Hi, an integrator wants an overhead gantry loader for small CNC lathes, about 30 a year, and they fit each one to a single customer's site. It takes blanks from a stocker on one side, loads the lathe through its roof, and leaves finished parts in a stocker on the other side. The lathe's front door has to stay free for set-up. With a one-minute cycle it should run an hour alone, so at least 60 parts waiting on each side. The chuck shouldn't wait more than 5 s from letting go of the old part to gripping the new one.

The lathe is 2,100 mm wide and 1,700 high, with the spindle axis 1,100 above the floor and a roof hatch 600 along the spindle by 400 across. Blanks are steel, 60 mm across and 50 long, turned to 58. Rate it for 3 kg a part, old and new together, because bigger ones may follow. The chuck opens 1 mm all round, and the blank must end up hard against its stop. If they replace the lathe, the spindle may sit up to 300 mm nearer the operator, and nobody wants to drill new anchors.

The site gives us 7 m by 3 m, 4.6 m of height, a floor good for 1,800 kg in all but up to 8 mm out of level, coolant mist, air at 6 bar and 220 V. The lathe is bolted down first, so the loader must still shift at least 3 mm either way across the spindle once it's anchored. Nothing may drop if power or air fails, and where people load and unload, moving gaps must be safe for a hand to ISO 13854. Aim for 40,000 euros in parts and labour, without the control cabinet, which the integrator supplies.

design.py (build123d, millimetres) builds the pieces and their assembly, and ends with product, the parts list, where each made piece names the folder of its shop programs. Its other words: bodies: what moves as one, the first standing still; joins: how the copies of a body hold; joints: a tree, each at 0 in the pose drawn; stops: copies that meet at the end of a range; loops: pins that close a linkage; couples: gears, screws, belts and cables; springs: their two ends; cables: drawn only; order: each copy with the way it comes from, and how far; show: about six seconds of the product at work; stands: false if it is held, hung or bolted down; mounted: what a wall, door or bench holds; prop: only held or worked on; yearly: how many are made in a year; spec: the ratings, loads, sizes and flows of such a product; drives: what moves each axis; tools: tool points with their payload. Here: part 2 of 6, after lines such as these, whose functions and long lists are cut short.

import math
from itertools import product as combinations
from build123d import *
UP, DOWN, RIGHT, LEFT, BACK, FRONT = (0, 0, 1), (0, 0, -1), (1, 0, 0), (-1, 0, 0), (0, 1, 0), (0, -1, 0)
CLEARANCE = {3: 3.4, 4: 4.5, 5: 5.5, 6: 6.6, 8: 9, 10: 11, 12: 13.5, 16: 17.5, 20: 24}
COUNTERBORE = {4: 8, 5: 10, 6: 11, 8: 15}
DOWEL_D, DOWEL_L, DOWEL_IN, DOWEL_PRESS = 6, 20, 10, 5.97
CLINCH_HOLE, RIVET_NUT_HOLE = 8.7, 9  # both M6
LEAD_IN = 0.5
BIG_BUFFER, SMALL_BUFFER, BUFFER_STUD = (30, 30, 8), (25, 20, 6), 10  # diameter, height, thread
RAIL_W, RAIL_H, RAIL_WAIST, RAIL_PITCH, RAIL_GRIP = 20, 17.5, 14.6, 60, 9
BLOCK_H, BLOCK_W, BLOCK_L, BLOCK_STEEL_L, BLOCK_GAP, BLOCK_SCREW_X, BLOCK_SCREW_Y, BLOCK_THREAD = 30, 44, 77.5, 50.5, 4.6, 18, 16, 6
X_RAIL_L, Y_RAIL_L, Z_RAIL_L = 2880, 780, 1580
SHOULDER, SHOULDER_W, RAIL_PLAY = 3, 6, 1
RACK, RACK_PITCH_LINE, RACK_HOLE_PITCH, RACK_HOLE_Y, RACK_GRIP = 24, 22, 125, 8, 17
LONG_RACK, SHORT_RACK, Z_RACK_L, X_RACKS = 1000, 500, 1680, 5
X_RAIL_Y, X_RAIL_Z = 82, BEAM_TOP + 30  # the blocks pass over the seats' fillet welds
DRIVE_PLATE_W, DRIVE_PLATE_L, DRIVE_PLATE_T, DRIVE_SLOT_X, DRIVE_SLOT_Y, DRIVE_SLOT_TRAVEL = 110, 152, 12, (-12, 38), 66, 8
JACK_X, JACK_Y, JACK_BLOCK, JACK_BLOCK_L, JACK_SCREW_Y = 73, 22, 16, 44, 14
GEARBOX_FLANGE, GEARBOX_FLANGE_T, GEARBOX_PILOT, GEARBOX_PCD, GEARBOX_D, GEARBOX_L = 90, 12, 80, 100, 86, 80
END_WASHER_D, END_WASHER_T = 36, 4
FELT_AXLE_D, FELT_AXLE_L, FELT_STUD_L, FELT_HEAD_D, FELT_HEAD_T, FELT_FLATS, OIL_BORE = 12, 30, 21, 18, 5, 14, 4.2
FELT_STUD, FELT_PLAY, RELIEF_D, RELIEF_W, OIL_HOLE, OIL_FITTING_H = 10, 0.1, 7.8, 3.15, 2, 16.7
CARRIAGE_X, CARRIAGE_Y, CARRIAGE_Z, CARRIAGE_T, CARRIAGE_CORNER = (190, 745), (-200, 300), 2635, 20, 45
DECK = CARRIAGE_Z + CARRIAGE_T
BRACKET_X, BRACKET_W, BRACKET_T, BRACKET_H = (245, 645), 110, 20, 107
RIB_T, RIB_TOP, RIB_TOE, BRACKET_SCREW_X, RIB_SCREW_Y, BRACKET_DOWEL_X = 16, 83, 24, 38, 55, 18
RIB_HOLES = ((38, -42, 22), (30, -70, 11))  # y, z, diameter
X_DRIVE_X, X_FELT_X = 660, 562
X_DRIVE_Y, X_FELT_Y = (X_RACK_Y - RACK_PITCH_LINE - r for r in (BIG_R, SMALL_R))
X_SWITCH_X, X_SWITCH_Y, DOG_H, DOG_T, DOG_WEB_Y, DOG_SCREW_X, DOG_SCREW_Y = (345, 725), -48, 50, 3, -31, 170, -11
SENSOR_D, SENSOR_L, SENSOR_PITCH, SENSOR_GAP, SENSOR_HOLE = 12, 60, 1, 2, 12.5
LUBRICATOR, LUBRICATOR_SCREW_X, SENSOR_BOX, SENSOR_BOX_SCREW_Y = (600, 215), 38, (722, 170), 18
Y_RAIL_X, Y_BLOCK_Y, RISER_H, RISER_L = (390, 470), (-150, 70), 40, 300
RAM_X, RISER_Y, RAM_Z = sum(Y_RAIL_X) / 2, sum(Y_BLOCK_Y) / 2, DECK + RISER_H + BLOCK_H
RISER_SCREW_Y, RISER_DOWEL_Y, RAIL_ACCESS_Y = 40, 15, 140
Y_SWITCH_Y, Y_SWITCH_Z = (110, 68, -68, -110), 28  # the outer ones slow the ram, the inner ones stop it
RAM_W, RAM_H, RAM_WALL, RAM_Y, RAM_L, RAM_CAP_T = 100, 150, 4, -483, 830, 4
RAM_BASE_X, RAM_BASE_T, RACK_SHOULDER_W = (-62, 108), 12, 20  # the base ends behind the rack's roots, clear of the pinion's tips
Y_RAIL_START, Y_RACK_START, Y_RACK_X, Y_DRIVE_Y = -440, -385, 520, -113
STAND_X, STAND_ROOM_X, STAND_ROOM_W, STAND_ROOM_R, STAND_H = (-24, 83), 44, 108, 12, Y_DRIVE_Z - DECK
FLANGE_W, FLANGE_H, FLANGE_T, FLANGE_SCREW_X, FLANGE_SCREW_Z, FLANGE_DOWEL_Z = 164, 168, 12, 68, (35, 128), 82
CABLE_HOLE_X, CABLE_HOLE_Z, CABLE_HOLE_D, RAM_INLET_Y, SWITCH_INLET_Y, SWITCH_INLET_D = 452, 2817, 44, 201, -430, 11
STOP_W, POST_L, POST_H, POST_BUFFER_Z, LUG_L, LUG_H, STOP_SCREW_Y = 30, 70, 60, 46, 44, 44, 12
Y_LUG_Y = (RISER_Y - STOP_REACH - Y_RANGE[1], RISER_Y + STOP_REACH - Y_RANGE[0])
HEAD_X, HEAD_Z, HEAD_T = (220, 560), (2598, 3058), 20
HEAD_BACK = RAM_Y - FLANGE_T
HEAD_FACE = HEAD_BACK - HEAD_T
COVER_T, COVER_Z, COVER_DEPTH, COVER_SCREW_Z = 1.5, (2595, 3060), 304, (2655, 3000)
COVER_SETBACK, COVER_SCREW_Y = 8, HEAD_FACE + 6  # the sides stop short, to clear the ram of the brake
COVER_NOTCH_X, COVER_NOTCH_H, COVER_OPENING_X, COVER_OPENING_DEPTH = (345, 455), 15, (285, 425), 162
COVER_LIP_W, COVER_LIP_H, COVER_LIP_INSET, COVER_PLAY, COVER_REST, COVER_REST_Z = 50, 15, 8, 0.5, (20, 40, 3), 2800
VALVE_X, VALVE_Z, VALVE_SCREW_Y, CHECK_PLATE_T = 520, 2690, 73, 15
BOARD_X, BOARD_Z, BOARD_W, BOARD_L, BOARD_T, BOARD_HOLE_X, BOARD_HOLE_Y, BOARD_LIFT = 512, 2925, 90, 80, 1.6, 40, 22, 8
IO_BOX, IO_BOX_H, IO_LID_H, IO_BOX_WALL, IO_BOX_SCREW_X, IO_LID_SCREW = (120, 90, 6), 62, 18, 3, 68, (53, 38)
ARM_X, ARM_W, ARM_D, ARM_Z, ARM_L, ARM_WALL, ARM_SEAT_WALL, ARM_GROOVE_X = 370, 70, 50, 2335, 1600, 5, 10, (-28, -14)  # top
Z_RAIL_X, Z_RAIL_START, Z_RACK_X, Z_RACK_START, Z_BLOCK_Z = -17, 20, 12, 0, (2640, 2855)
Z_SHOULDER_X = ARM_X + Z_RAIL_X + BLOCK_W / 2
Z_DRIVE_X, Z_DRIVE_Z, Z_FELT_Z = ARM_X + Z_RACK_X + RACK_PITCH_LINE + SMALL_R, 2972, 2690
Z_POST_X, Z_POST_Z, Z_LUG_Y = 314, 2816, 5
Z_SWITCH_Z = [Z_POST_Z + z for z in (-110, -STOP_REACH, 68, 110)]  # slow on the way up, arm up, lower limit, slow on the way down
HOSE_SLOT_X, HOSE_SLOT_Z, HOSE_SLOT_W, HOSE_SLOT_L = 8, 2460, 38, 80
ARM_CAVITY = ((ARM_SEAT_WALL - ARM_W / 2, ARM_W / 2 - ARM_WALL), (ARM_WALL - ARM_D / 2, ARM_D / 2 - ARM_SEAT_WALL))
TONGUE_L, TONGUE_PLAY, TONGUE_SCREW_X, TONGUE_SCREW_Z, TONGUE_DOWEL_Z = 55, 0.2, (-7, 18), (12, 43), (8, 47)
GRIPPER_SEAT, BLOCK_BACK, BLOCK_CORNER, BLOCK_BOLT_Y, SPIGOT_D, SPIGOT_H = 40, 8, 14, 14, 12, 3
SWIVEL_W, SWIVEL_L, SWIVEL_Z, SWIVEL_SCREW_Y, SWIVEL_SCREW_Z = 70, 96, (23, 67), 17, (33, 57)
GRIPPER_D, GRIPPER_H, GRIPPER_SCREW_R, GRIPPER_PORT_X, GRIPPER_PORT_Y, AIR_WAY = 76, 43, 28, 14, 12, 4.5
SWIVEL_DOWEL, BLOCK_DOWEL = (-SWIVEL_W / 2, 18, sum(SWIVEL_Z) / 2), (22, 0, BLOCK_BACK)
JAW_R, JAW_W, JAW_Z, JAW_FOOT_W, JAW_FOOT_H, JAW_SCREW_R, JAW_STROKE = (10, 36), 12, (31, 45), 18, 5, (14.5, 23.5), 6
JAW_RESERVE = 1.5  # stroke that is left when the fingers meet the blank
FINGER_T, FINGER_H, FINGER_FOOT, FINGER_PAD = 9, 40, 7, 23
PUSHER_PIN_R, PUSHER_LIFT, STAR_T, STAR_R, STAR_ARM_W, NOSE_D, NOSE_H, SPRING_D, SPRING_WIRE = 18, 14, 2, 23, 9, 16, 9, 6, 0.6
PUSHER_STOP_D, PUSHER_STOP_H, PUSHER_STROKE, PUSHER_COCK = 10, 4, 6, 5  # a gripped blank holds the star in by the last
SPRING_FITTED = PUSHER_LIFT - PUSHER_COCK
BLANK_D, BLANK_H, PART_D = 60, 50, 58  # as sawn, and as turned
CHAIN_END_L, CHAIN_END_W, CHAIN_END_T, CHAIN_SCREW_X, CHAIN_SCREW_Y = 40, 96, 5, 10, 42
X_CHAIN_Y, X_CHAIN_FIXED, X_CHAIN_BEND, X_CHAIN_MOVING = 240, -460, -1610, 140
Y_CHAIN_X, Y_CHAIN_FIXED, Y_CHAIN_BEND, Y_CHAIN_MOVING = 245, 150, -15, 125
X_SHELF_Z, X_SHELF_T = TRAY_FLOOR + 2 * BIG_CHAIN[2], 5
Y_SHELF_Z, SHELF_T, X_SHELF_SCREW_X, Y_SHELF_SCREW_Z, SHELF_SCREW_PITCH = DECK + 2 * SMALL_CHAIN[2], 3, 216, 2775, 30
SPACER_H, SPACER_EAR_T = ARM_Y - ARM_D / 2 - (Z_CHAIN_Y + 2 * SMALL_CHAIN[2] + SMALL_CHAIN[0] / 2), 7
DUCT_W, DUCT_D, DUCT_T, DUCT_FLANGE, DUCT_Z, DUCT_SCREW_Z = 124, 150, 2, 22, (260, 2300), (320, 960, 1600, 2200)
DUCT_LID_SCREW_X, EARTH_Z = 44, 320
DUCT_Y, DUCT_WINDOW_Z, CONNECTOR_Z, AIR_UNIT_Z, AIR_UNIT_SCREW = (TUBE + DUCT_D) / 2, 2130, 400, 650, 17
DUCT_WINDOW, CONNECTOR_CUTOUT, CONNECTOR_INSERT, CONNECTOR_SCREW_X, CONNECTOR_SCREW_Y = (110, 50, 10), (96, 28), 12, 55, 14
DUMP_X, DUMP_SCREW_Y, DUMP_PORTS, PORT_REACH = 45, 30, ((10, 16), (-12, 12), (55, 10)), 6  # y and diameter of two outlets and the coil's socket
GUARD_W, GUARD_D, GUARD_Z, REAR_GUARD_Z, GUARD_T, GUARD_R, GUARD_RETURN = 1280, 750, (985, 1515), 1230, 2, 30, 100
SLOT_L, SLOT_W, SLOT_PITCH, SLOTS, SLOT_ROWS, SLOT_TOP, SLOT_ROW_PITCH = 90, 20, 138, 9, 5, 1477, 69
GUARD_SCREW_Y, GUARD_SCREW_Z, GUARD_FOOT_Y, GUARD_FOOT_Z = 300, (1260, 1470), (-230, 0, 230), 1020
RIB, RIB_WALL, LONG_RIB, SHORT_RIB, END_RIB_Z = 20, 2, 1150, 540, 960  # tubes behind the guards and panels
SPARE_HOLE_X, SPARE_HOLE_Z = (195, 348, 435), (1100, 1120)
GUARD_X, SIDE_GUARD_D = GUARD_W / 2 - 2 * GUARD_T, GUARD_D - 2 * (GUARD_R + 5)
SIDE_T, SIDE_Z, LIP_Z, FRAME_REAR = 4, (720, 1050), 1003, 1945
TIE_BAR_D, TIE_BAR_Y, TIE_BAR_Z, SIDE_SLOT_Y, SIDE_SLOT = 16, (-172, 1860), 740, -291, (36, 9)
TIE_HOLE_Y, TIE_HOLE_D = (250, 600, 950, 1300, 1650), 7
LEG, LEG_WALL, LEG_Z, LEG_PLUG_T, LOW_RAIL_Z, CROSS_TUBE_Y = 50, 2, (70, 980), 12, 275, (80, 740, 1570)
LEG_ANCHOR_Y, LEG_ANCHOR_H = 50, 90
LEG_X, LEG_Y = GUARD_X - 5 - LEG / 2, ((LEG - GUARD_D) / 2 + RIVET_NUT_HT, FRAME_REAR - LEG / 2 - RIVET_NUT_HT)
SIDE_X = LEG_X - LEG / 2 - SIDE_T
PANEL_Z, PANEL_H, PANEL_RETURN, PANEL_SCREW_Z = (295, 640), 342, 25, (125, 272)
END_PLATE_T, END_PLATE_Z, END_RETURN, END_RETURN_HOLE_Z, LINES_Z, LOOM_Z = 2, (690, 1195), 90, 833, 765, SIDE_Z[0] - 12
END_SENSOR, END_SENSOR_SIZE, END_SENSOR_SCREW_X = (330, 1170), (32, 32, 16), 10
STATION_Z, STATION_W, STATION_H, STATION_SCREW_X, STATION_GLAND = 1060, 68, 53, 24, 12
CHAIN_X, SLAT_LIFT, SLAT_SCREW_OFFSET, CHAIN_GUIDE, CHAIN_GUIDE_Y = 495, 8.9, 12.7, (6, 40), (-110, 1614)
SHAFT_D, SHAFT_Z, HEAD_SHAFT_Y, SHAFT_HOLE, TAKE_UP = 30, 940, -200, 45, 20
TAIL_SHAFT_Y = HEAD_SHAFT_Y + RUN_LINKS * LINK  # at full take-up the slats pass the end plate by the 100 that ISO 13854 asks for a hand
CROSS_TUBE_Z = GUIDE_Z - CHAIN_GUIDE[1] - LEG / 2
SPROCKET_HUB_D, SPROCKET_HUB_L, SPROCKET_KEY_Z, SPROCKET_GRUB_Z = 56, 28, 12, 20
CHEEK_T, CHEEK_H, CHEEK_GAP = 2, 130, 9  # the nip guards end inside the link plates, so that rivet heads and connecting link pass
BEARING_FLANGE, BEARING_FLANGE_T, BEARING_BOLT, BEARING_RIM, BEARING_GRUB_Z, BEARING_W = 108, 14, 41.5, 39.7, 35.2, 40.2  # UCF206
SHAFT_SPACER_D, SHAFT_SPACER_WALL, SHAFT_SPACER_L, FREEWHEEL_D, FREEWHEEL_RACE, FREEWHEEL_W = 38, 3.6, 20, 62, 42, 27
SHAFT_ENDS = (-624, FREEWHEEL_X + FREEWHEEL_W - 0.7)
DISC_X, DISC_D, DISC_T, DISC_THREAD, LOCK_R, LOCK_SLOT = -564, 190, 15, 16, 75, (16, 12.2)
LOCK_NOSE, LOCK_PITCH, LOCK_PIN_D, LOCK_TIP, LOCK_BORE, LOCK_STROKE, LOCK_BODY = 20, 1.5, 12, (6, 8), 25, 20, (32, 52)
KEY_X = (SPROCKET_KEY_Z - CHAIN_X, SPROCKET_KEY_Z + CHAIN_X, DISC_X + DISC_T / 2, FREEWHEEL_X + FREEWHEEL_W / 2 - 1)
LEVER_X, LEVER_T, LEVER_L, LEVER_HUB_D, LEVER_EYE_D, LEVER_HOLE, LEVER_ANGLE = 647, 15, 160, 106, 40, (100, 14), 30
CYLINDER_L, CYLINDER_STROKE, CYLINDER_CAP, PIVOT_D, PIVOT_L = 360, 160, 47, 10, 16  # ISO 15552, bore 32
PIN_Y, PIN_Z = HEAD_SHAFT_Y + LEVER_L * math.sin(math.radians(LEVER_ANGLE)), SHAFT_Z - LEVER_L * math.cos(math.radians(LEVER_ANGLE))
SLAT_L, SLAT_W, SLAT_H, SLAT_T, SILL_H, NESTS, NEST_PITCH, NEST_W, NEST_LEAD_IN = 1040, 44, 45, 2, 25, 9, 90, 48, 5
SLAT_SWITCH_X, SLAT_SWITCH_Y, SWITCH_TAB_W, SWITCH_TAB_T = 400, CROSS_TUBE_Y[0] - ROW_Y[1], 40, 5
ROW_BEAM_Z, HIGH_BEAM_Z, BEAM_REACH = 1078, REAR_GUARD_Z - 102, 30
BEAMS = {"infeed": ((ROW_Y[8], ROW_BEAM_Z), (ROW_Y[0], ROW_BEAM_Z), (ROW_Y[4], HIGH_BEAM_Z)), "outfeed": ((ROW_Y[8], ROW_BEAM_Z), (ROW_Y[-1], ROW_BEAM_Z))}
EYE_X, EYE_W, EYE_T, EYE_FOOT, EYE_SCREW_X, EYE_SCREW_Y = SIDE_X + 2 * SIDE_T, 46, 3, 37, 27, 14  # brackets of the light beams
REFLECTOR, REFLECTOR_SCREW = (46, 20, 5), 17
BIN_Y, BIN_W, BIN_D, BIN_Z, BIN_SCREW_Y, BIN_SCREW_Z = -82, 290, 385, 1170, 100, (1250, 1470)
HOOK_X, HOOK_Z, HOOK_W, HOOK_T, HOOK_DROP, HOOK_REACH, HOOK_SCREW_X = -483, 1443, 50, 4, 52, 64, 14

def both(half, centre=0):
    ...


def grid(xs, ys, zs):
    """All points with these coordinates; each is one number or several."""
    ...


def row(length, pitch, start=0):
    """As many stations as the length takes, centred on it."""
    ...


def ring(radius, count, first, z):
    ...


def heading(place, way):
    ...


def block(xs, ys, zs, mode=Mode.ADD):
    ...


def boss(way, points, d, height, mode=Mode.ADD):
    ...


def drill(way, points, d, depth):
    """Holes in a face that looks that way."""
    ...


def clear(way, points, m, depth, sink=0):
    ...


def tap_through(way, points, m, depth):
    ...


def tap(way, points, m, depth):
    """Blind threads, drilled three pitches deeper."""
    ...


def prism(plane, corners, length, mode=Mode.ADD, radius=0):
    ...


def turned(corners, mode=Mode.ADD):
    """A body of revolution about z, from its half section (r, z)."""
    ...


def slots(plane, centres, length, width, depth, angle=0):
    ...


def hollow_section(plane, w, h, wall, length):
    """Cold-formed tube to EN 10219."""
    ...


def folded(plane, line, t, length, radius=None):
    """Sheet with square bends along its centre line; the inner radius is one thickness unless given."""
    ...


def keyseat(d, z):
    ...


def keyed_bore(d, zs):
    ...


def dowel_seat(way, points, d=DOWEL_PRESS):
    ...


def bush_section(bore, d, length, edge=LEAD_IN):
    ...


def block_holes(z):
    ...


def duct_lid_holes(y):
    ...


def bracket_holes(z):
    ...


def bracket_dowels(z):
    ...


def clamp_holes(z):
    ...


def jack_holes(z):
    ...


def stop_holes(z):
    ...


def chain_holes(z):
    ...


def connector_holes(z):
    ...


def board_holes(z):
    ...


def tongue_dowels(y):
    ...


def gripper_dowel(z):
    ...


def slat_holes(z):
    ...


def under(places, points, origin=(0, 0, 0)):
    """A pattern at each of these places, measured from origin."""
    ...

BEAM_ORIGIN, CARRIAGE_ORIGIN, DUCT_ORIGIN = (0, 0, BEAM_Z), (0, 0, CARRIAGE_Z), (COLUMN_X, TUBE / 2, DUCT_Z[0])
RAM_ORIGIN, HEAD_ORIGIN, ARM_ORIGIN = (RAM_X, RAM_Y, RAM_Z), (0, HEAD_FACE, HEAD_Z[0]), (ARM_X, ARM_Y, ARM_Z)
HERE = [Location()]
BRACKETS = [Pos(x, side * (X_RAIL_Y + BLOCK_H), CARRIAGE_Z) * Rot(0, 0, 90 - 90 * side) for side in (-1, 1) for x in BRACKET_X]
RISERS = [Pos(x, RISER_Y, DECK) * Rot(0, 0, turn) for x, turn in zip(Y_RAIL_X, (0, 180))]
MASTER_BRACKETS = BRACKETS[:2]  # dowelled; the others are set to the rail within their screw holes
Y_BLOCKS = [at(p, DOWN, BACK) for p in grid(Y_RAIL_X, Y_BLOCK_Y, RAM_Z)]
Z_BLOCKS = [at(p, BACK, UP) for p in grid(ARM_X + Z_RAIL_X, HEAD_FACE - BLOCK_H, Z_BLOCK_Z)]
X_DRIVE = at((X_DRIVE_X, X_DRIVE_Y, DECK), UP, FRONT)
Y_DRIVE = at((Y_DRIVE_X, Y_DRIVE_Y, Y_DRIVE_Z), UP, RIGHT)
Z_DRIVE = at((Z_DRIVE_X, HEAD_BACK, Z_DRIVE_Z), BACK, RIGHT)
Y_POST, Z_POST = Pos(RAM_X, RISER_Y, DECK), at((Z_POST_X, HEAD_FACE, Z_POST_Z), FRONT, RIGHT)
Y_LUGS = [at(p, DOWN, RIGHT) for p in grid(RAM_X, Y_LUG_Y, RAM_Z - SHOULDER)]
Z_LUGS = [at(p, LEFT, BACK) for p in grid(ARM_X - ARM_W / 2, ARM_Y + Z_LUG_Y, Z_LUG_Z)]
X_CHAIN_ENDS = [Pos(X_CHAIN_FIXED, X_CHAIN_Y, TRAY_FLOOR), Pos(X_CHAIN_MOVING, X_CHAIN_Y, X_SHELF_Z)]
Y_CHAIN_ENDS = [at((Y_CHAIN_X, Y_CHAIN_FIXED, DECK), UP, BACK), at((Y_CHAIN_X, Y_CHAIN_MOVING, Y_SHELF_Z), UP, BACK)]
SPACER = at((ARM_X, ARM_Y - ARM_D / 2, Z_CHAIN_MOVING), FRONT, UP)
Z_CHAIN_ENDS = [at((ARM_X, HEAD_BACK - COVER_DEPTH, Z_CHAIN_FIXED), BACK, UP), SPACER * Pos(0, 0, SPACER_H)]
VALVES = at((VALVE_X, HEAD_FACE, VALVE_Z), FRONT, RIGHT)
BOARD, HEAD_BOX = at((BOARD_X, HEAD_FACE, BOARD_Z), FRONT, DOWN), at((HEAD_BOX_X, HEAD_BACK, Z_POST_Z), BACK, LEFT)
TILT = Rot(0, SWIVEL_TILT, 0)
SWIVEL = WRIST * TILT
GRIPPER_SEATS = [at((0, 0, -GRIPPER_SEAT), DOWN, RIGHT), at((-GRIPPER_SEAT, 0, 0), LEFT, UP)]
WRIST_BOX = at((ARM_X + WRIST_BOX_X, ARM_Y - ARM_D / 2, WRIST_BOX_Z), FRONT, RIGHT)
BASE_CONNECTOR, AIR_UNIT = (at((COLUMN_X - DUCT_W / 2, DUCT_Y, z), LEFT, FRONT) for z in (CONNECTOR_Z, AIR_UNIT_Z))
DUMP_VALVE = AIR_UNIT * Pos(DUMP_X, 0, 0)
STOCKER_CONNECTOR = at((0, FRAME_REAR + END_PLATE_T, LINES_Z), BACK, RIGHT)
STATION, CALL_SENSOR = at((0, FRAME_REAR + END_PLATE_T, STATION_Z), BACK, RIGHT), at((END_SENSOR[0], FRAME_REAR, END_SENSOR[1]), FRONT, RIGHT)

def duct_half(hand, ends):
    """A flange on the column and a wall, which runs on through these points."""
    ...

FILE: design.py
def make_cable_duct():
    rear, origin = DUCT_D - DUCT_T / 2, DUCT_ORIGIN
    with BuildPart() as duct:
        duct_half(-1, [((DUCT_T - DUCT_W) / 2, rear), (DUCT_LID_SCREW_X + 12, rear)])
        drill(BACK, under(HERE, duct_lid_holes(0), origin), CLINCH_HOLE, DUCT_T)
        with BuildSketch(Plane.YZ.offset(-DUCT_W / 2)):
            with Locations((DUCT_D / 2, DUCT_WINDOW_Z - DUCT_Z[0])):
                RectangleRounded(*DUCT_WINDOW)
            with Locations((DUCT_D / 2, CONNECTOR_Z - DUCT_Z[0])):
                RectangleRounded(*CONNECTOR_CUTOUT, 2)
        extrude(amount=DUCT_T, mode=Mode.SUBTRACT)
        clear(LEFT, under([BASE_CONNECTOR], connector_holes(0), origin), 5, DUCT_T)
        clear(LEFT, under([AIR_UNIT], grid(both(AIR_UNIT_SCREW), 0, 0), origin) + under([DUMP_VALVE], grid(0, both(DUMP_SCREW_Y), 0), origin), 5, DUCT_T)
        drill(LEFT, under([AIR_UNIT], [(0, 0, 0)], origin), 11, DUCT_T)
        for y, d in DUMP_PORTS:
            drill(LEFT, under([DUMP_VALVE], [(0, y, 0)], origin), d + 1, DUCT_T)
    return duct.part


# ---------------------------------------------------------------- carriage and drives

def make_carriage_plate():
    (x0, x1), (y0, y1), origin = CARRIAGE_X, CARRIAGE_Y, CARRIAGE_ORIGIN
    with BuildPart() as plate:
        prism(Plane.XY, [(x0, y0), (x1 - CARRIAGE_CORNER, y0), (x1, y0 + CARRIAGE_CORNER), (x1, y1), (x0, y1)], CARRIAGE_T, radius=5)
        clear(UP, under(BRACKETS, bracket_holes(CARRIAGE_T), origin), 8, CARRIAGE_T, sink=9)
        drill(UP, under(MASTER_BRACKETS, bracket_dowels(CARRIAGE_T), origin), DOWEL_PRESS, CARRIAGE_T)
        drill(UP, under([X_DRIVE], [(0, 0, 0)], origin), 82, CARRIAGE_T)  # the pinion passes
        tap_through(UP, under([X_DRIVE], clamp_holes(0), origin), 8, CARRIAGE_T)
        tap(UP, under([X_DRIVE], jack_holes(0), origin), 5, 12)
        tap_through(UP, [(X_FELT_X, X_FELT_Y, CARRIAGE_T)], 10, CARRIAGE_T)
        tap_through(UP, grid(X_SWITCH_X, X_SWITCH_Y, CARRIAGE_T), SENSOR_D, CARRIAGE_T)
        tap_through(UP, under(RISERS, grid(0, both(RISER_SCREW_Y), 0), origin), 8, CARRIAGE_T)
        drill(UP, under(RISERS, grid(0, both(RISER_DOWEL_Y), 0), origin), DOWEL_PRESS, CARRIAGE_T)
        clear(DOWN, under([Y_DRIVE], clamp_holes(-STAND_H - CARRIAGE_T), origin), 8, CARRIAGE_T, sink=9)
        tap_through(UP, under([Y_POST], stop_holes(0), origin), 6, CARRIAGE_T)
        drill(UP, under([Y_POST], [(0, 0, 0)], origin), DOWEL_D, CARRIAGE_T)
        drill(UP, [(Y_RAIL_X[1], RAIL_ACCESS_Y, CARRIAGE_T)], COUNTERBORE[6], CARRIAGE_T)  # a driver reaches the right rail's screws as they pass
        drill(UP, grid(RAM_X, both(STOP_SCREW_Y, Y_LUG_Y[1]), CARRIAGE_T), COUNTERBORE[6], CARRIAGE_T)  # a driver reaches the ram's rear lug
        clear(UP, under(Y_CHAIN_ENDS[:1], chain_holes(0), origin), 5, CARRIAGE_T)
        tap_through(UP, grid(X_SHELF_SCREW_X, both(SHELF_SCREW_PITCH, X_CHAIN_Y), CARRIAGE_T), 6, CARRIAGE_T)
        tap(UP, grid(both(LUBRICATOR_SCREW_X, LUBRICATOR[0]), LUBRICATOR[1], CARRIAGE_T), 5, 12)
        tap(UP, grid(SENSOR_BOX[0], both(SENSOR_BOX_SCREW_Y, SENSOR_BOX[1]), CARRIAGE_T), 5, 12)
    return plate.part


def make_block_bracket():
    rail_z = X_RAIL_Z - CARRIAGE_Z
    with BuildPart() as bracket:
        block(both(BRACKET_W / 2), (0, BRACKET_T), (-BRACKET_H, 0))
        block(both(BRACKET_W / 2), (-SHOULDER, 0), (rail_z + BLOCK_W / 2, 0))  # bears on the block's reference edge
        prism(Plane.YZ.offset(-RIB_T / 2), [(BRACKET_T, 0), (BRACKET_T, -BRACKET_H), (RIB_TOE, -BRACKET_H), (RIB_TOP, 0)], RIB_T)
        clear(FRONT, grid(both(BLOCK_SCREW_X), 0, both(BLOCK_SCREW_Y, rail_z)), 5, BRACKET_T)
        for y, z, d in RIB_HOLES:
            drill(RIGHT, [(RIB_T / 2, y, z)], d, RIB_T)
        tap(UP, bracket_holes(0), 8, 18)
        drill(UP, bracket_dowels(0), DOWEL_D, DOWEL_IN + 2)
    return bracket.part


def make_block_riser():
    outside = -BLOCK_W / 2 - SHOULDER_W
    with BuildPart() as riser:
        block((outside, BLOCK_W / 2), both(RISER_L / 2), (0, RISER_H))
        block((outside, -BLOCK_W / 2), both(RISER_L / 2), (RISER_H, RISER_H + SHOULDER))  # lines up both blocks by their reference edges
        clear(DOWN, under(Y_BLOCKS[:2], block_holes(BLOCK_H + RISER_H), RISERS[0].position), 5, RISER_H, sink=10)
        clear(UP, grid(0, both(RISER_SCREW_Y), RISER_H), 8, RISER_H, sink=15)
        drill(DOWN, grid(0, both(RISER_DOWEL_Y), 0), DOWEL_D, RISER_H)
        tap_through(LEFT, grid(outside, Y_SWITCH_Y, Y_SWITCH_Z), SENSOR_D, BLOCK_W + SHOULDER_W)
    return riser.part


def make_drive_stand():
    with BuildPart() as stand:
        block(STAND_X, both(DRIVE_PLATE_L / 2), (-STAND_H, 0))
        block((STAND_X[0], STAND_ROOM_X), both(STAND_ROOM_W / 2), (-STAND_H, 0), Mode.SUBTRACT)
        fillet(stand.edges().filter_by(Axis.Z).group_by(Axis.X)[1], STAND_ROOM_R)
        tap(UP, clamp_holes(0), 8, 20)
        tap(DOWN, clamp_holes(-STAND_H), 8, 20)
        tap(UP, jack_holes(0), 5, 12)
    return stand.part


def make_drive_plate():
    with BuildPart() as plate:
        with BuildSketch():
            RectangleRounded(DRIVE_PLATE_W, DRIVE_PLATE_L, 5)
            Circle(GEARBOX_PILOT / 2, mode=Mode.SUBTRACT)  # H7, for the pilot of a 90 frame gearbox
        extrude(amount=DRIVE_PLATE_T)
        chamfer(plate.edges().group_by(Axis.Z)[-1].sort_by(SortBy.LENGTH)[-1], LEAD_IN)
        slots(Plane.XY.offset(DRIVE_PLATE_T), clamp_holes(0), CLEARANCE[8] + DRIVE_SLOT_TRAVEL, CLEARANCE[8], DRIVE_PLATE_T)
        clear(DOWN, ring(GEARBOX_PCD / 2, 4, 45, 0), 6, DRIVE_PLATE_T, sink=6.5)
    return plate.part


def make_jack_block():
    with BuildPart() as jack:
        block(both(JACK_BLOCK / 2), both(JACK_BLOCK_L / 2), (0, JACK_BLOCK))
        clear(UP, grid(0, both(JACK_SCREW_Y), JACK_BLOCK), 5, JACK_BLOCK)
        tap_through(RIGHT, [(JACK_BLOCK / 2, 0, JACK_BLOCK / 2)], 6, JACK_BLOCK)
    return jack.part


def make_end_washer():
    with BuildPart() as washer:
        turned(bush_section(CLEARANCE[8], END_WASHER_D, END_WASHER_T))
    return washer.part


def make_felt_axle():  # oil comes down the bore and leaves under the felt
    stud, journal, head, top = FELT_STUD / 2, (FELT_AXLE_D - FELT_PLAY) / 2, FELT_HEAD_D / 2, FELT_AXLE_L + FELT_HEAD_T
    with BuildPart() as axle:
        turned([(0, -FELT_STUD_L), (stud - 1, -FELT_STUD_L), (stud, 1 - FELT_STUD_L), (stud, 0), (journal, 0),
                (journal, FELT_AXLE_L), (head, FELT_AXLE_L), (head, top - LEAD_IN), (head - LEAD_IN, top), (0, top)])
        turned([(RELIEF_D / 2, -RELIEF_W), (stud, -RELIEF_W), (stud, 0), (RELIEF_D / 2, 0)], Mode.SUBTRACT)  # thread relief
        for side in (-1, 1):
            block(both(head), (side * FELT_FLATS / 2, side * head), (FELT_AXLE_L, top), Mode.SUBTRACT)
        drill(DOWN, [(0, 0, -FELT_STUD_L)], OIL_BORE, FELT_STUD_L + FELT_AXLE_L / 2 + 2)
        drill(DOWN, [(0, 0, -FELT_STUD_L)], 5, 6)  # M5 port
        drill(RIGHT, [(FELT_AXLE_D / 2, 0, FELT_AXLE_L / 2)], OIL_HOLE, FELT_AXLE_D)
    return axle.part


def make_stop_post():
    with BuildPart() as post:
        block(both(STOP_W / 2), both(POST_L / 2), (0, POST_H))
        clear(UP, stop_holes(POST_H), 6, POST_H, sink=25)
        dowel_seat(DOWN, [(0, 0, 0)])
        for side in (-1, 1):
            tap((0, side, 0), [(0, side * POST_L / 2, POST_BUFFER_Z)], SMALL_BUFFER[2], BUFFER_STUD + 2)
    return post.part


def make_stop_lug():
    with BuildPart() as lug:
        block(both(STOP_W / 2), both(LUG_L / 2), (0, LUG_H))
        clear(UP, stop_holes(LUG_H), 6, LUG_H, sink=24)
        dowel_seat(DOWN, [(0, 0, 0)])
    return lug.part


def make_x_chain_shelf():
    mid, origin = X_SHELF_T / 2, (CARRIAGE_X[0], X_CHAIN_Y, DECK)
    screw_x, top = X_SHELF_SCREW_X - origin[0], X_SHELF_Z - DECK - mid
    line = [(screw_x + 10, mid), (mid, mid), (mid, top), (X_CHAIN_MOVING - CHAIN_END_L / 2 - origin[0], top)]
    with BuildPart() as shelf:
        folded(Plane.XZ.offset(-55), line, X_SHELF_T, 110)
        clear(UP, grid(screw_x, both(SHELF_SCREW_PITCH), X_SHELF_T), 6, X_SHELF_T)
        clear(UP, under(X_CHAIN_ENDS[1:], chain_holes(0), origin), 5, X_SHELF_T)
    return shelf.part


# ---------------------------------------------------------------- ram, head and cover

def make_ram_tube():
    wall_x, inlet_z = -RAM_W / 2, CABLE_HOLE_Z - RAM_Z
    with BuildPart() as ram:
        hollow_section(Plane((0, 0, RAM_BASE_T + RAM_H / 2), RIGHT, BACK), RAM_W, RAM_H, RAM_WALL, RAM_L)
        drill(LEFT, [(wall_x, RAM_INLET_Y - RAM_Y, inlet_z)], CABLE_HOLE_D, RAM_WALL)
        drill(LEFT, [(wall_x, SWITCH_INLET_Y - RAM_Y, inlet_z)], SWITCH_INLET_D, RAM_WALL)
        tap_through(LEFT, grid(wall_x, both(SHELF_SCREW_PITCH, Y_CHAIN_MOVING - RAM_Y), Y_SHELF_SCREW_Z - RAM_Z), 4, RAM_WALL)
    return ram.part


def make_ram_base():
    rails, rack = [x - RAM_X for x in Y_RAIL_X], Y_RACK_X - RAM_X
    with BuildPart() as base:
        block(RAM_BASE_X, (0, RAM_L), (0, RAM_BASE_T))
        # The left rail and the rack lie against shoulders; the right rail is tightened as the ram is run through its blocks.
        block((rails[0] + RAIL_W / 2, rails[1] - RAIL_W / 2 - RAIL_PLAY), (0, RAM_L), (-SHOULDER, 0))
        block((rack - RACK_SHOULDER_W, rack), (0, RAM_L), (-SHOULDER, 0))
        tap_through(DOWN, grid(rails, row(Y_RAIL_L, RAIL_PITCH, Y_RAIL_START - RAM_Y), 0), 5, RAM_BASE_T)
        tap_through(DOWN, grid(rack + RACK_HOLE_Y, row(SHORT_RACK, RACK_HOLE_PITCH, Y_RACK_START - RAM_Y), 0), 6, RAM_BASE_T)
        tap_through(DOWN, under(Y_LUGS, stop_holes(0), RAM_ORIGIN), 6, RAM_BASE_T + SHOULDER)
        dowel_seat(DOWN, under(Y_LUGS, [(0, 0, 0)], RAM_ORIGIN), DOWEL_D)
    return base.part


def make_ram_flange():  # faced square to the rail seats once the ram is welded
    with BuildPart() as flange:
        with BuildSketch():
            RectangleRounded(FLANGE_W, FLANGE_H, 6, align=(Align.CENTER, Align.MIN))
        extrude(amount=FLANGE_T)
        drill(UP, [(CABLE_HOLE_X - RAM_X, CABLE_HOLE_Z - RAM_Z, FLANGE_T)], CABLE_HOLE_D, FLANGE_T)
        clear(UP, grid(both(FLANGE_SCREW_X), FLANGE_SCREW_Z, FLANGE_T), 8, FLANGE_T)
        drill(UP, grid(both(FLANGE_SCREW_X), FLANGE_DOWEL_Z, FLANGE_T), DOWEL_PRESS, FLANGE_T)
        covered = grid(ARM_X + Z_RAIL_X + BLOCK_SCREW_Y - RAM_X, both(BLOCK_SCREW_X, Z_BLOCK_Z[1] - RAM_Z), FLANGE_T)
        drill(UP, covered, COUNTERBORE[6], FLANGE_T)  # a key reaches the upper Z block's screws
    return flange.part


def make_ram_cap():
    with BuildPart() as cap:
        with BuildSketch():
            RectangleRounded(RAM_W - RAM_WALL, RAM_H - RAM_WALL, 1.5 * RAM_WALL)
        extrude(amount=RAM_CAP_T)
    return cap.part


def make_y_chain_shelf():
    mid, origin = SHELF_T / 2, (RAM_X - RAM_W / 2, Y_CHAIN_MOVING, Y_SHELF_Z)
    screw_z = Y_SHELF_SCREW_Z - Y_SHELF_Z
    line = [(-mid, screw_z - 12), (-mid, -mid), (Y_CHAIN_X - CHAIN_END_W / 2 - 4 - origin[0], -mid)]
    with BuildPart() as shelf:
        folded(Plane.XZ.offset(-45), line, SHELF_T, 90)
        clear(RIGHT, grid(0, both(SHELF_SCREW_PITCH), screw_z), 4, SHELF_T)
        clear(UP, under(Y_CHAIN_ENDS[1:], chain_holes(0), origin), 5, SHELF_T)
    return shelf.part


def make_head_plate():
    origin, flange, height = HEAD_ORIGIN, [Pos(RAM_X, HEAD_BACK, RAM_Z)], HEAD_Z[1] - HEAD_Z[0]
    with BuildPart() as head:
        block(HEAD_X, (0, HEAD_T), (0, height))
        block((Z_SHOULDER_X, Z_SHOULDER_X + SHOULDER_W), (-SHOULDER, 0), (0, height))  # lines up both blocks by their reference edges
        tap_through(BACK, under(flange, grid(both(FLANGE_SCREW_X), 0, FLANGE_SCREW_Z), origin), 8, HEAD_T)
        drill(BACK, under(flange, grid(both(FLANGE_SCREW_X), 0, FLANGE_DOWEL_Z), origin), DOWEL_D, HEAD_T)
        drill(BACK, under(HERE, [(CABLE_HOLE_X, HEAD_BACK, CABLE_HOLE_Z)], origin), CABLE_HOLE_D, HEAD_T)
        clear(BACK, under(Z_BLOCKS, block_holes(BLOCK_H + HEAD_T), origin), 5, HEAD_T, sink=9)
        drill(BACK, under([Z_DRIVE], [(0, 0, 0)], origin), 60, HEAD_T)  # the pinion passes
        tap_through(BACK, under([Z_DRIVE], clamp_holes(0), origin), 8, HEAD_T)
        tap(BACK, under([Z_DRIVE], jack_holes(0), origin), 5, 12)
        tap_through(FRONT, under(HERE, [(Z_DRIVE_X, HEAD_FACE, Z_FELT_Z)], origin), 10, HEAD_T)
        tap_through(FRONT, under([Z_POST], stop_holes(0), origin), 6, HEAD_T)
        drill(FRONT, under([Z_POST], [(0, 0, 0)], origin), DOWEL_D, HEAD_T)
        tap_through(FRONT, under(HERE, grid(Z_POST_X, HEAD_FACE, Z_SWITCH_Z), origin), SENSOR_D, HEAD_T)
        tap(BACK, under([HEAD_BOX], grid(0, both(SENSOR_BOX_SCREW_Y), 0), origin), 5, 12)
        tap(FRONT, under([VALVES], grid(0, both(VALVE_SCREW_Y), 0), origin), 5, 12)
        tap(FRONT, under([BOARD], grid(both(IO_BOX_SCREW_X), 0, 0), origin), 5, 12)
        for way, x in zip((LEFT, RIGHT), HEAD_X):
            tap(way, under(HERE, grid(x, COVER_SCREW_Y, COVER_SCREW_Z), origin), 5, 12)
    return head.part


def make_cover():
    origin, mid = (0, HEAD_BACK, COVER_Z[0]), COVER_T / 2
    left, right, front = HEAD_X[0] - mid, HEAD_X[1] + mid, -COVER_DEPTH - mid
    with BuildPart() as cover:
        folded(Plane.XY, [(left, -COVER_SETBACK), (left, front), (right, front), (right, -COVER_SETBACK)], COVER_T, COVER_Z[1] - COVER_Z[0] - COVER_T)
        block(COVER_NOTCH_X, both(COVER_T, front), (0, COVER_NOTCH_H), Mode.SUBTRACT)
        clear(BACK, under(Z_CHAIN_ENDS[:1], chain_holes(0), origin), 5, COVER_T)
        for way, x in zip((RIGHT, LEFT), HEAD_X):
            clear(way, under(HERE, grid(x, COVER_SCREW_Y, COVER_SCREW_Z), origin), 5, COVER_T)
    return cover.part


def make_cover_top():  # open to the rear round the arm and its chain
    left, right, front = HEAD_X[0] - COVER_T, HEAD_X[1] + COVER_T, -COVER_DEPTH - COVER_T
    (x0, x1), back, depth, mid = COVER_OPENING_X, -COVER_SETBACK, -COVER_OPENING_DEPTH, COVER_T / 2
    with BuildPart() as top:
        prism(Plane.XY, [(left, back), (left, front), (right, front), (right, back), (x1, back), (x1, depth), (x0, depth), (x0, back)], COVER_T, radius=2 * COVER_T)
        for x in (HEAD_X[0] + COVER_LIP_INSET, HEAD_X[1] - COVER_LIP_INSET - COVER_LIP_W):  # lips that hook behind the head plate
            folded(Plane.YZ.offset(x), [(depth, mid), (COVER_PLAY + mid, mid), (COVER_PLAY + mid, COVER_T - COVER_LIP_H)], COVER_T, COVER_LIP_W)
    return top.part


def make_cover_rest():  # leans on the head plate while the cover hangs by its lips
    w, h, t = COVER_REST
    with BuildPart() as rest:
        block((0, w), both(h / 2), (0, t))
        fillet(rest.edges().filter_by(Axis.Z).group_by(Axis.X)[-1], 4)
    return rest.part


def make_io_board():
    with BuildPart() as board:
        block(both(BOARD_W / 2), both(BOARD_L / 2), (0, BOARD_T))
        drill(UP, board_holes(BOARD_T), 3.2, BOARD_T)
    return board.part


# ---------------------------------------------------------------- arm and wrist

def arm_section():
    """The extrusion, from the maker's own die: thick walls where rail, rack and lugs are screwed on."""
    (x0, x1), (y0, y1) = ARM_CAVITY
    with BuildSketch() as section:
        with Locations((0, SHOULDER / 2)):
            RectangleRounded(ARM_W, ARM_D + SHOULDER, 1)
        with Locations((x0, y0)):
            RectangleRounded(x1 - x0, y1 - y0, 3, align=Align.MIN, mode=Mode.SUBTRACT)
        with Locations(*grid(ARM_GROOVE_X, -ARM_D / 2 - 0.5, 0)):
            Circle(1.5, mode=Mode.SUBTRACT)
    return section.sketch


def make_arm():
    with BuildPart() as arm:
        extrude(arm_section(), ARM_L)
        for seat in ((-ARM_W / 2, Z_RAIL_X + RAIL_W / 2), (Z_RACK_X, ARM_W / 2)):  # milled; rail and rack lie against the rib that is left
            block(seat, (ARM_D / 2, ARM_D / 2 + SHOULDER), (0, ARM_L), Mode.SUBTRACT)
        tap_through(BACK, grid(Z_RAIL_X, ARM_D / 2, row(Z_RAIL_L, RAIL_PITCH, Z_RAIL_START)), 5, ARM_SEAT_WALL)
        tap_through(BACK, grid(Z_RACK_X + RACK_HOLE_Y, ARM_D / 2, row(Z_RACK_L, RACK_HOLE_PITCH, Z_RACK_START)), 6, ARM_SEAT_WALL)
        tap_through(LEFT, under(Z_LUGS, stop_holes(0), ARM_ORIGIN), 6, ARM_SEAT_WALL)
        drill(LEFT, under(Z_LUGS, [(0, 0, 0)], ARM_ORIGIN), DOWEL_D, ARM_SEAT_WALL)
        clear(FRONT, grid(TONGUE_SCREW_X, -ARM_D / 2, TONGUE_SCREW_Z), 6, ARM_WALL)
        drill(FRONT, tongue_dowels(-ARM_D / 2), DOWEL_D, ARM_D + SHOULDER)  # through, so that a drift reaches the dowels
        slots(Plane.XZ.offset(ARM_D / 2), [(HOSE_SLOT_X, HOSE_SLOT_Z - ARM_Z)], HOSE_SLOT_L, HOSE_SLOT_W, ARM_WALL, 90)
        tap_through(FRONT, under([SPACER], grid(both(CHAIN_SCREW_X), 0, 0), ARM_ORIGIN), 5, ARM_WALL)
    return arm.part


def make_chain_spacer():
    with BuildPart() as spacer:
        block(both(CHAIN_END_L / 2), both(CHAIN_END_L / 2), (0, SPACER_H))
        block(both(CHAIN_END_L / 2), both(CHAIN_END_W / 2 + 2), (SPACER_H - SPACER_EAR_T, SPACER_H))
        clear(UP, chain_holes(SPACER_H), 5, SPACER_EAR_T)
        clear(UP, grid(both(CHAIN_SCREW_X), 0, SPACER_H), 5, SPACER_H, sink=10)
    return spacer.part

def adapter_outline():
    """The adapter's foot seen from the front: a relief that the grippers swing under, the swivel's seat, and its back."""
    low, high = (Vector(x, z) for x, _, z in under([SWIVEL], grid(-SWIVEL_W / 2, 0, (SWIVEL_Z[0] + 1, SWIVEL_Z[1])), ARM_ORIGIN))
    half, heel = ARM_W / 2, high + Vector(0, 8)
    return [(-half, low.Y + low.X + half), (low.X, low.Y), (high.X, high.Y), (heel.X, heel.Y), (half, heel.Y + 30)]


def make_wrist_adapter():
    seat, half, ((left, right), (front, rear)) = heading(SWIVEL, RIGHT), ARM_W / 2, ARM_CAVITY
    left, right, rear = left + TONGUE_PLAY, right - TONGUE_PLAY, rear - TONGUE_PLAY  # the tongue fills the arm
    with BuildPart() as adapter:
        with BuildSketch(Plane.XZ) as outline:
            Polygon((-half, 0), *adapter_outline(), (half, 0), align=None)
            fillet(outline.vertices().sort_by_distance(adapter_outline()[-1])[0], 20)
        extrude(amount=ARM_D / 2, both=True)
        prism(Plane.XY, [(left, front), (right, front), (right, rear), (left, rear)], TONGUE_L, radius=4)
        tap(FRONT, grid(TONGUE_SCREW_X, front, TONGUE_SCREW_Z), 6, 14)
        drill(FRONT, tongue_dowels(front), DOWEL_PRESS, rear - front)
        dowel_seat(seat, under([SWIVEL], [SWIVEL_DOWEL], ARM_ORIGIN))
        tap(seat, under([SWIVEL], grid(-SWIVEL_W / 2, both(SWIVEL_SCREW_Y), SWIVEL_SCREW_Z), ARM_ORIGIN), 6, 13)
        drill(seat, under([SWIVEL], [(-SWIVEL_W / 2, 0, sum(SWIVEL_Z) / 2)], ARM_ORIGIN), SPIGOT_D, SPIGOT_H + 2)
        tap(FRONT, under([WRIST_BOX], grid(0, both(SENSOR_BOX_SCREW_Y), 0), ARM_ORIGIN), 5, 12)
    return adapter.part


def gripper_ports(z):
    return grid(GRIPPER_PORT_X, both(GRIPPER_PORT_Y), z)


def flange_ports(z):
    """Where the air ways leave the block toward the swivel."""
    return grid(both(GRIPPER_PORT_X * math.sqrt(2) - BLOCK_BACK), both(GRIPPER_PORT_Y), BLOCK_BACK + z)


def make_gripper_block():  # z along the swivel's axis
    half, root = GRIPPER_D / 2, math.sqrt(2)
    nose = (2 * GRIPPER_SEAT - BLOCK_CORNER) / root
    side = [(BLOCK_CORNER / root, -nose), ((half + GRIPPER_SEAT) / root, (half - GRIPPER_SEAT) / root), (half * root - BLOCK_BACK, BLOCK_BACK)]
    with BuildPart() as hub:
        prism(Plane.XZ.offset(-half), side + [(-x, z) for x, z in side[::-1]], GRIPPER_D)
        clear(DOWN, grid(0, both(BLOCK_BOLT_Y), -nose), 6, nose + BLOCK_BACK, sink=nose + BLOCK_BACK - 40)
        drill(UP, [(0, 0, BLOCK_BACK)], SPIGOT_D, SPIGOT_H + 2)
        dowel_seat(UP, [BLOCK_DOWEL])
        for place in (TILT.inverse() * seat for seat in GRIPPER_SEATS):
            way = heading(place, UP)
            tap(way, under([place], ring(GRIPPER_SCREW_R, 3, 0, 0)), 5, 11)
            drill(way, [place.position], SPIGOT_D, SPIGOT_H + 2)
            dowel_seat(way, under([place], gripper_dowel(0)))
            drill(way, under([place], gripper_ports(0)), AIR_WAY, GRIPPER_SEAT + BLOCK_BACK)  # from the swivel's feed-through
    return hub.part


def finger_for(d):
    """It grips from 3 under that diameter to 9 over it."""
    inner, outer, pad, heel = BLANK_D / 2, BLANK_D / 2 + FINGER_T, d / 2 - JAW_RESERVE, FINGER_H - FINGER_PAD
    with BuildPart() as finger:
        with BuildSketch(Plane.XZ) as outline:
            Polygon((JAW_R[0], 0), (outer, 0), (outer, FINGER_H), (pad, FINGER_H), (pad, heel), (inner, heel - 4),
                    (inner, FINGER_FOOT), (JAW_R[0], FINGER_FOOT), align=None)
            fillet(outline.vertices().sort_by_distance((inner, FINGER_FOOT))[0], 2.5)
            chamfer(outline.vertices().group_by(Axis.Y)[-1], 2)
        extrude(amount=JAW_W / 2, both=True)
        clear(DOWN, grid(JAW_SCREW_R, 0, 0), 4, FINGER_FOOT)
    return finger.part


def make_finger():
    return finger_for(BLANK_D)


def make_unloading_finger():
    return finger_for(PART_D)


def make_pusher_star():
    with BuildPart() as star:
        with BuildSketch():
            Circle(NOSE_D / 2)
            with PolarLocations(STAR_R / 2, 3, 60):
                SlotOverall(STAR_R, STAR_ARM_W)
        extrude(amount=STAR_T)
        clear(UP, [(0, 0, STAR_T)] + ring(PUSHER_PIN_R, 3, 60, STAR_T), 4, STAR_T)
    return star.part


def make_pusher_nose():
    with BuildPart() as nose:
        turned(bush_section(0, NOSE_D, NOSE_H))
        tap_through(UP, [(0, 0, NOSE_H)], 4, NOSE_H)
    return nose.part


def make_pusher_stop():  # the screw under it meets the gripper before the springs close up
    with BuildPart() as stop:
        turned(bush_section(CLEARANCE[4], PUSHER_STOP_D, PUSHER_STOP_H))
    return stop.part


def make_pusher_spring():
    with BuildPart() as spring:
        boss(UP, [(0, 0, 0)], SPRING_D, SPRING_FITTED)
        drill(DOWN, [(0, 0, 0)], SPRING_D - 2 * SPRING_WIRE, SPRING_FITTED)
    return spring.part


# ---------------------------------------------------------------- stockers

def frame_tube(length, size=LEG, wall=LEG_WALL):
    with BuildPart() as tube:
        hollow_section(Plane.XY, size, size, wall, length)
    return tube.part


def make_leg():  # all four are drilled for the panels' rivet nuts; the rear ones are turned round
    heights = [z + screw - LEG_Z[0] for z in PANEL_Z for screw in PANEL_SCREW_Z]
    with BuildPart() as leg:
        hollow_section(Plane.XY, LEG, LEG, LEG_WALL, LEG_Z[1] - LEG_Z[0])
        drill(FRONT, grid(0, -LEG / 2, heights), RIVET_NUT_HOLE, LEG_WALL)
    return leg.part


def make_long_rail():
    return frame_tube(LEG_Y[1] - LEG_Y[0] - LEG)


def make_end_rail():
    return frame_tube(2 * LEG_X - LEG)


def make_cross_tube():
    return frame_tube(2 * (SIDE_X - LEG_PLUG_T))


def make_long_rib():
    return frame_tube(LONG_RIB, RIB, RIB_WALL)


def make_short_rib():
    return frame_tube(SHORT_RIB, RIB, RIB_WALL)


def make_switch_tab():  # holds the slat switch under the middle of a slat
    with BuildPart() as tab:
        with BuildSketch():
            with Locations((0, SLAT_SWITCH_Y / 2)):
                RectangleRounded(SWITCH_TAB_W, SLAT_SWITCH_Y + 32, 4)
        extrude(amount=SWITCH_TAB_T)
        drill(DOWN, [(0, SLAT_SWITCH_Y, 0)], SENSOR_HOLE, SWITCH_TAB_T)
    return tab.part


def make_leg_plug():  # takes the levelling foot, and an anchor beside it
    with BuildPart() as plug:
        with BuildSketch():
            with Locations((0, LEG_ANCHOR_Y / 2)):
                RectangleRounded(LEG, LEG + LEG_ANCHOR_Y, 2 * LEG_WALL)
        extrude(amount=LEG_PLUG_T)
        clear(UP, [(0, LEG_ANCHOR_Y, LEG_PLUG_T)], 12, LEG_PLUG_T)
        tap_through(UP, [(0, 0, LEG_PLUG_T)], 12, LEG_PLUG_T)
    return plug.part


def make_tube_plug():
    with BuildPart() as plug:
        with BuildSketch():
            RectangleRounded(LEG, LEG, 2 * LEG_WALL)
        extrude(amount=LEG_PLUG_T)
        tap_through(UP, [(0, 0, LEG_PLUG_T)], 10, LEG_PLUG_T)
    return plug.part


def make_tie_bar():
    with BuildPart() as bar:
        boss(UP, [(0, 0, -SIDE_X)], TIE_BAR_D, 2 * SIDE_X)
        for way in (UP, DOWN):
            tap(way, [(0, 0, way[2] * SIDE_X)], 8, 20)
    return bar.part


def make_nip_guard():  # fills the chain's loop on each side of a tail sprocket, so that no finger gets between them
    front, slot = CROSS_TUBE_Y[-1] + LEG / 2 - TAIL_SHAFT_Y, SPROCKET_HUB_D + 4
    with BuildPart() as cheek:
        with BuildSketch():
            with Locations((front, 0)):
                RectangleRounded(TAKE_UP / 2 - front, CHEEK_H, 5, align=(Align.MIN, Align.CENTER))
            SlotCenterPoint((TAKE_UP / 2, 0), (-TAKE_UP / 2, 0), slot, mode=Mode.SUBTRACT)
        extrude(amount=CHEEK_T)
    return cheek.part


def make_chain_guide():  # the chain's rollers run on its edge
    with BuildPart() as guide:
        block(both(CHAIN_GUIDE[0] / 2), CHAIN_GUIDE_Y, (-CHAIN_GUIDE[1], 0))
    return guide.part


def side_plate(side):
    """It lies inside the legs. Its top turns out as a ledge, and down again where the side guard is screwed on."""
    (low, top), mid, out = SIDE_Z, SIDE_T / 2, (side, 0, 0)
    web, x, lip, step = side * (SIDE_X + mid), side * (SIDE_X + SIDE_T), side * (GUARD_X - mid), -SIDE_GUARD_D / 2
    face = Plane.YZ.offset(web + mid)
    with BuildPart() as plate:
        folded(Plane.XZ.offset(-FRAME_REAR), [(web, low), (web, top - mid), (side * (GUARD_X - 2 * SIDE_T), top - mid)], SIDE_T, FRAME_REAR - step)
        folded(Plane.XZ.offset(step), [(side * LEG_X, top - mid), (lip, top - mid), (lip, LIP_Z)], SIDE_T, SIDE_GUARD_D)
        block(both(mid, web), (-GUARD_D / 2, step), (low, LEG_Z[1]))
        drill(out, [(x, HEAD_SHAFT_Y, SHAFT_Z)], SHAFT_HOLE, SIDE_T)
        clear(out, grid(x, both(BEARING_BOLT, HEAD_SHAFT_Y), both(BEARING_BOLT, SHAFT_Z)), 10, SIDE_T)
        drill(out, [(x, HEAD_SHAFT_Y, SHAFT_Z - LOCK_R)], LOCK_NOSE + 0.5, SIDE_T)
        slots(face, [(TAIL_SHAFT_Y, SHAFT_Z)], SHAFT_HOLE + TAKE_UP, SHAFT_HOLE, SIDE_T)  # the tail shaft tensions the chains
        slots(face, grid(both(BEARING_BOLT, TAIL_SHAFT_Y), both(BEARING_BOLT, SHAFT_Z), 0), CLEARANCE[10] + TAKE_UP, CLEARANCE[10], SIDE_T)
        clear(out, [(x, PIN_Y + CYLINDER_L, PIN_Z)] + grid(x, CROSS_TUBE_Y, CROSS_TUBE_Z), 10, SIDE_T)
        clear(out, grid(x, TIE_BAR_Y, TIE_BAR_Z), 8, SIDE_T)
        slots(face, [(SIDE_SLOT_Y, TIE_BAR_Z)], *SIDE_SLOT, SIDE_T)
        drill(out, grid(x, TIE_HOLE_Y, low + 12), TIE_HOLE_D, SIDE_T)
        drill(out, grid(side * GUARD_X, GUARD_FOOT_Y, GUARD_FOOT_Z), CLINCH_HOLE, SIDE_T)
        for y in {y for beams in BEAMS.values() for y, _ in beams}:
            tap_through(UP, grid(side * (EYE_X + EYE_SCREW_X), both(EYE_SCREW_Y, y), top), 4, SIDE_T)
    return plate.part


def make_side_plate():
    return side_plate(1)


def make_left_side_plate():
    return side_plate(-1)


def beam_bracket(z):
    """For the sensor or the reflector of a light beam at that height."""
    mid, eye = EYE_T / 2, z - SIDE_Z[1]
    with BuildPart() as bracket:
        folded(Plane.XZ.offset(-EYE_W / 2), [(EYE_FOOT, mid), (mid, mid), (mid, eye + 16)], EYE_T, EYE_W)
        clear(DOWN, grid(EYE_SCREW_X, both(EYE_SCREW_Y), 0), 4, EYE_T)
        drill(LEFT, [(0, 0, eye)], SENSOR_HOLE, EYE_T)
        tap_through(LEFT, grid(0, both(REFLECTOR_SCREW), eye), 4, EYE_T)
    return bracket.part


def make_low_bracket():
    return beam_bracket(ROW_BEAM_Z)


def make_high_bracket():
    return beam_bracket(HIGH_BEAM_Z)


def guard_wrap(low):
    """A slotted face with round corners that return onto the side guards."""
    side, mid = (GUARD_W - GUARD_T) / 2, GUARD_T / 2
    line = [(-side, GUARD_RETURN), (-side, mid), (side, mid), (side, GUARD_RETURN)]
    folded(Plane.XY.offset(low), line, GUARD_T, GUARD_Z[1] - low, GUARD_R)
    widths = [(SLOTS - k % 2) * SLOT_PITCH for k in range(SLOT_ROWS)]
    centres = [(x, SLOT_TOP - k * SLOT_ROW_PITCH) for k, w in enumerate(widths) for x in row(w, SLOT_PITCH, -w / 2)]
    slots(Plane.XZ, centres, SLOT_L, SLOT_W, GUARD_T)
    for way in (LEFT, RIGHT):
        clear(way, grid(way[0] * GUARD_W / 2, GUARD_D / 2 - GUARD_SCREW_Y, GUARD_SCREW_Z), 6, GUARD_T)


def make_front_guard():
    with BuildPart() as guard:
        guard_wrap(GUARD_Z[0])
        clear(FRONT, grid(both(HOOK_SCREW_X, HOOK_X), 0, HOOK_Z) + grid(SPARE_HOLE_X, 0, SPARE_HOLE_Z), 6, GUARD_T)
    return guard.part


def make_rear_guard():  # the parts pass under it
    with BuildPart() as guard:
        guard_wrap(REAR_GUARD_Z)
    return guard.part


def make_side_guard():
    with BuildPart() as guard:
        with BuildSketch(Plane.YZ):
            with Locations((0, sum(GUARD_Z) / 2)):
                RectangleRounded(SIDE_GUARD_D, GUARD_Z[1] - GUARD_Z[0], 3)
        extrude(amount=GUARD_T)
        clear(LEFT, grid(0, both(GUARD_SCREW_Y), GUARD_SCREW_Z), 6, GUARD_T)
        clear(LEFT, grid(0, GUARD_FOOT_Y, GUARD_FOOT_Z), 6, GUARD_T)
        clear(LEFT, grid(0, both(BIN_SCREW_Y, BIN_Y), BIN_SCREW_Z), 6, GUARD_T)
    return guard.part


def make_lower_panel():
    side, mid = (GUARD_W - GUARD_T) / 2, -GUARD_T / 2
    with BuildPart() as panel:
        folded(Plane.XY, [(-side, PANEL_RETURN), (-side, mid), (side, mid), (side, PANEL_RETURN)], GUARD_T, PANEL_H)
        clear(BACK, grid(both(LEG_X), 0, PANEL_SCREW_Z), 6, GUARD_T)
    return panel.part


def make_end_plate():
    origin, side, mid, (low, top) = (0, FRAME_REAR, 0), (GUARD_W - END_PLATE_T) / 2, END_PLATE_T / 2, END_PLATE_Z
    with BuildPart() as plate:
        folded(Plane.XY.offset(low), [(-side, -END_RETURN), (-side, mid), (side, mid), (side, -END_RETURN)], END_PLATE_T, top - low)
        with BuildSketch(Plane.XZ):
            with Locations((0, LINES_Z)):
                RectangleRounded(*CONNECTOR_CUTOUT, 2)
        extrude(amount=-END_PLATE_T, mode=Mode.SUBTRACT)
        clear(FRONT, grid(both(LEG_X), 0, [PANEL_Z[1] + z for z in PANEL_SCREW_Z]), 6, END_PLATE_T)
        clear(BACK, under([STOCKER_CONNECTOR], connector_holes(0), origin), 5, END_PLATE_T)
        clear(FRONT, under([CALL_SENSOR], grid(both(END_SENSOR_SCREW_X), 0, 0), origin), 4, END_PLATE_T)
        clear(BACK, under([STATION], grid(both(STATION_SCREW_X), 0, 0), origin), 4, END_PLATE_T)
        drill(BACK, under([STATION], [(0, 0, 0)], origin), STATION_GLAND + 2, END_PLATE_T)
        for way in (LEFT, RIGHT):
            clear(way, [(way[0] * GUARD_W / 2, -END_RETURN / 2, END_RETURN_HOLE_Z)], 10, END_PLATE_T)
    return plate.part


def make_stocker_shaft():
    with BuildPart() as shaft:
        boss(UP, [(0, 0, SHAFT_ENDS[0])], SHAFT_D, SHAFT_ENDS[1] - SHAFT_ENDS[0])
        for z in KEY_X:
            keyseat(SHAFT_D, z)
        tap(UP, [(0, 0, SHAFT_ENDS[1])], 8, 20)
    return shaft.part


def make_shaft_spacer():
    with BuildPart() as spacer:
        boss(UP, [(0, 0, 0)], SHAFT_SPACER_D, SHAFT_SPACER_L)
        drill(DOWN, [(0, 0, 0)], SHAFT_SPACER_D - 2 * SHAFT_SPACER_WALL, SHAFT_SPACER_L)
    return spacer.part


def index_disc_blank():  # a slot for the locking pin at each stroke of the lever
    with BuildPart() as disc:
        with BuildSketch():
            Circle(DISC_D / 2)
            Circle(SHAFT_D / 2, mode=Mode.SUBTRACT)
            with PolarLocations(LOCK_R, 180 // LEVER_ANGLE):
                SlotOverall(*LOCK_SLOT, mode=Mode.SUBTRACT)
        extrude(amount=DISC_T)
    return disc.part


def make_index_disc():
    with BuildPart() as disc:
        add(index_disc_blank())
        keyed_bore(SHAFT_D, (0, DISC_T))
        clear(BACK, [(0, DISC_D / 2, DISC_T / 2)], 8, (DISC_D - SHAFT_D) / 2 - DISC_THREAD)
        tap_through(BACK, [(0, DISC_D / 2, DISC_T / 2)], 8, DISC_D / 2)
    return disc.part


def make_slat():  # a part stands on the sills of both flanges, between four prongs
    side, mid, prong = (SLAT_W - SLAT_T) / 2, SLAT_T / 2, (NEST_PITCH - NEST_W) / 2
    flank = [(prong, SILL_H), (prong, SLAT_H - NEST_LEAD_IN), (prong - NEST_LEAD_IN, SLAT_H)]
    with BuildPart() as slat:
        folded(Plane.YZ.offset(-SLAT_L / 2), [(-side, SLAT_H), (-side, mid), (side, mid), (side, SLAT_H)], SLAT_T, SLAT_L)
        with BuildSketch(Plane.XZ):
            with Locations((0, SILL_H)):
                Rectangle(SLAT_L, SLAT_H - SILL_H, align=(Align.CENTER, Align.MIN))
            with GridLocations(NEST_PITCH, 0, NESTS + 1, 1):
                Polygon(*flank, *((-x, z) for x, z in flank[::-1]), align=None, mode=Mode.SUBTRACT)
        extrude(amount=SLAT_W, both=True, mode=Mode.SUBTRACT)
        clear(DOWN, slat_holes(0), 4, SLAT_T)
    return slat.part
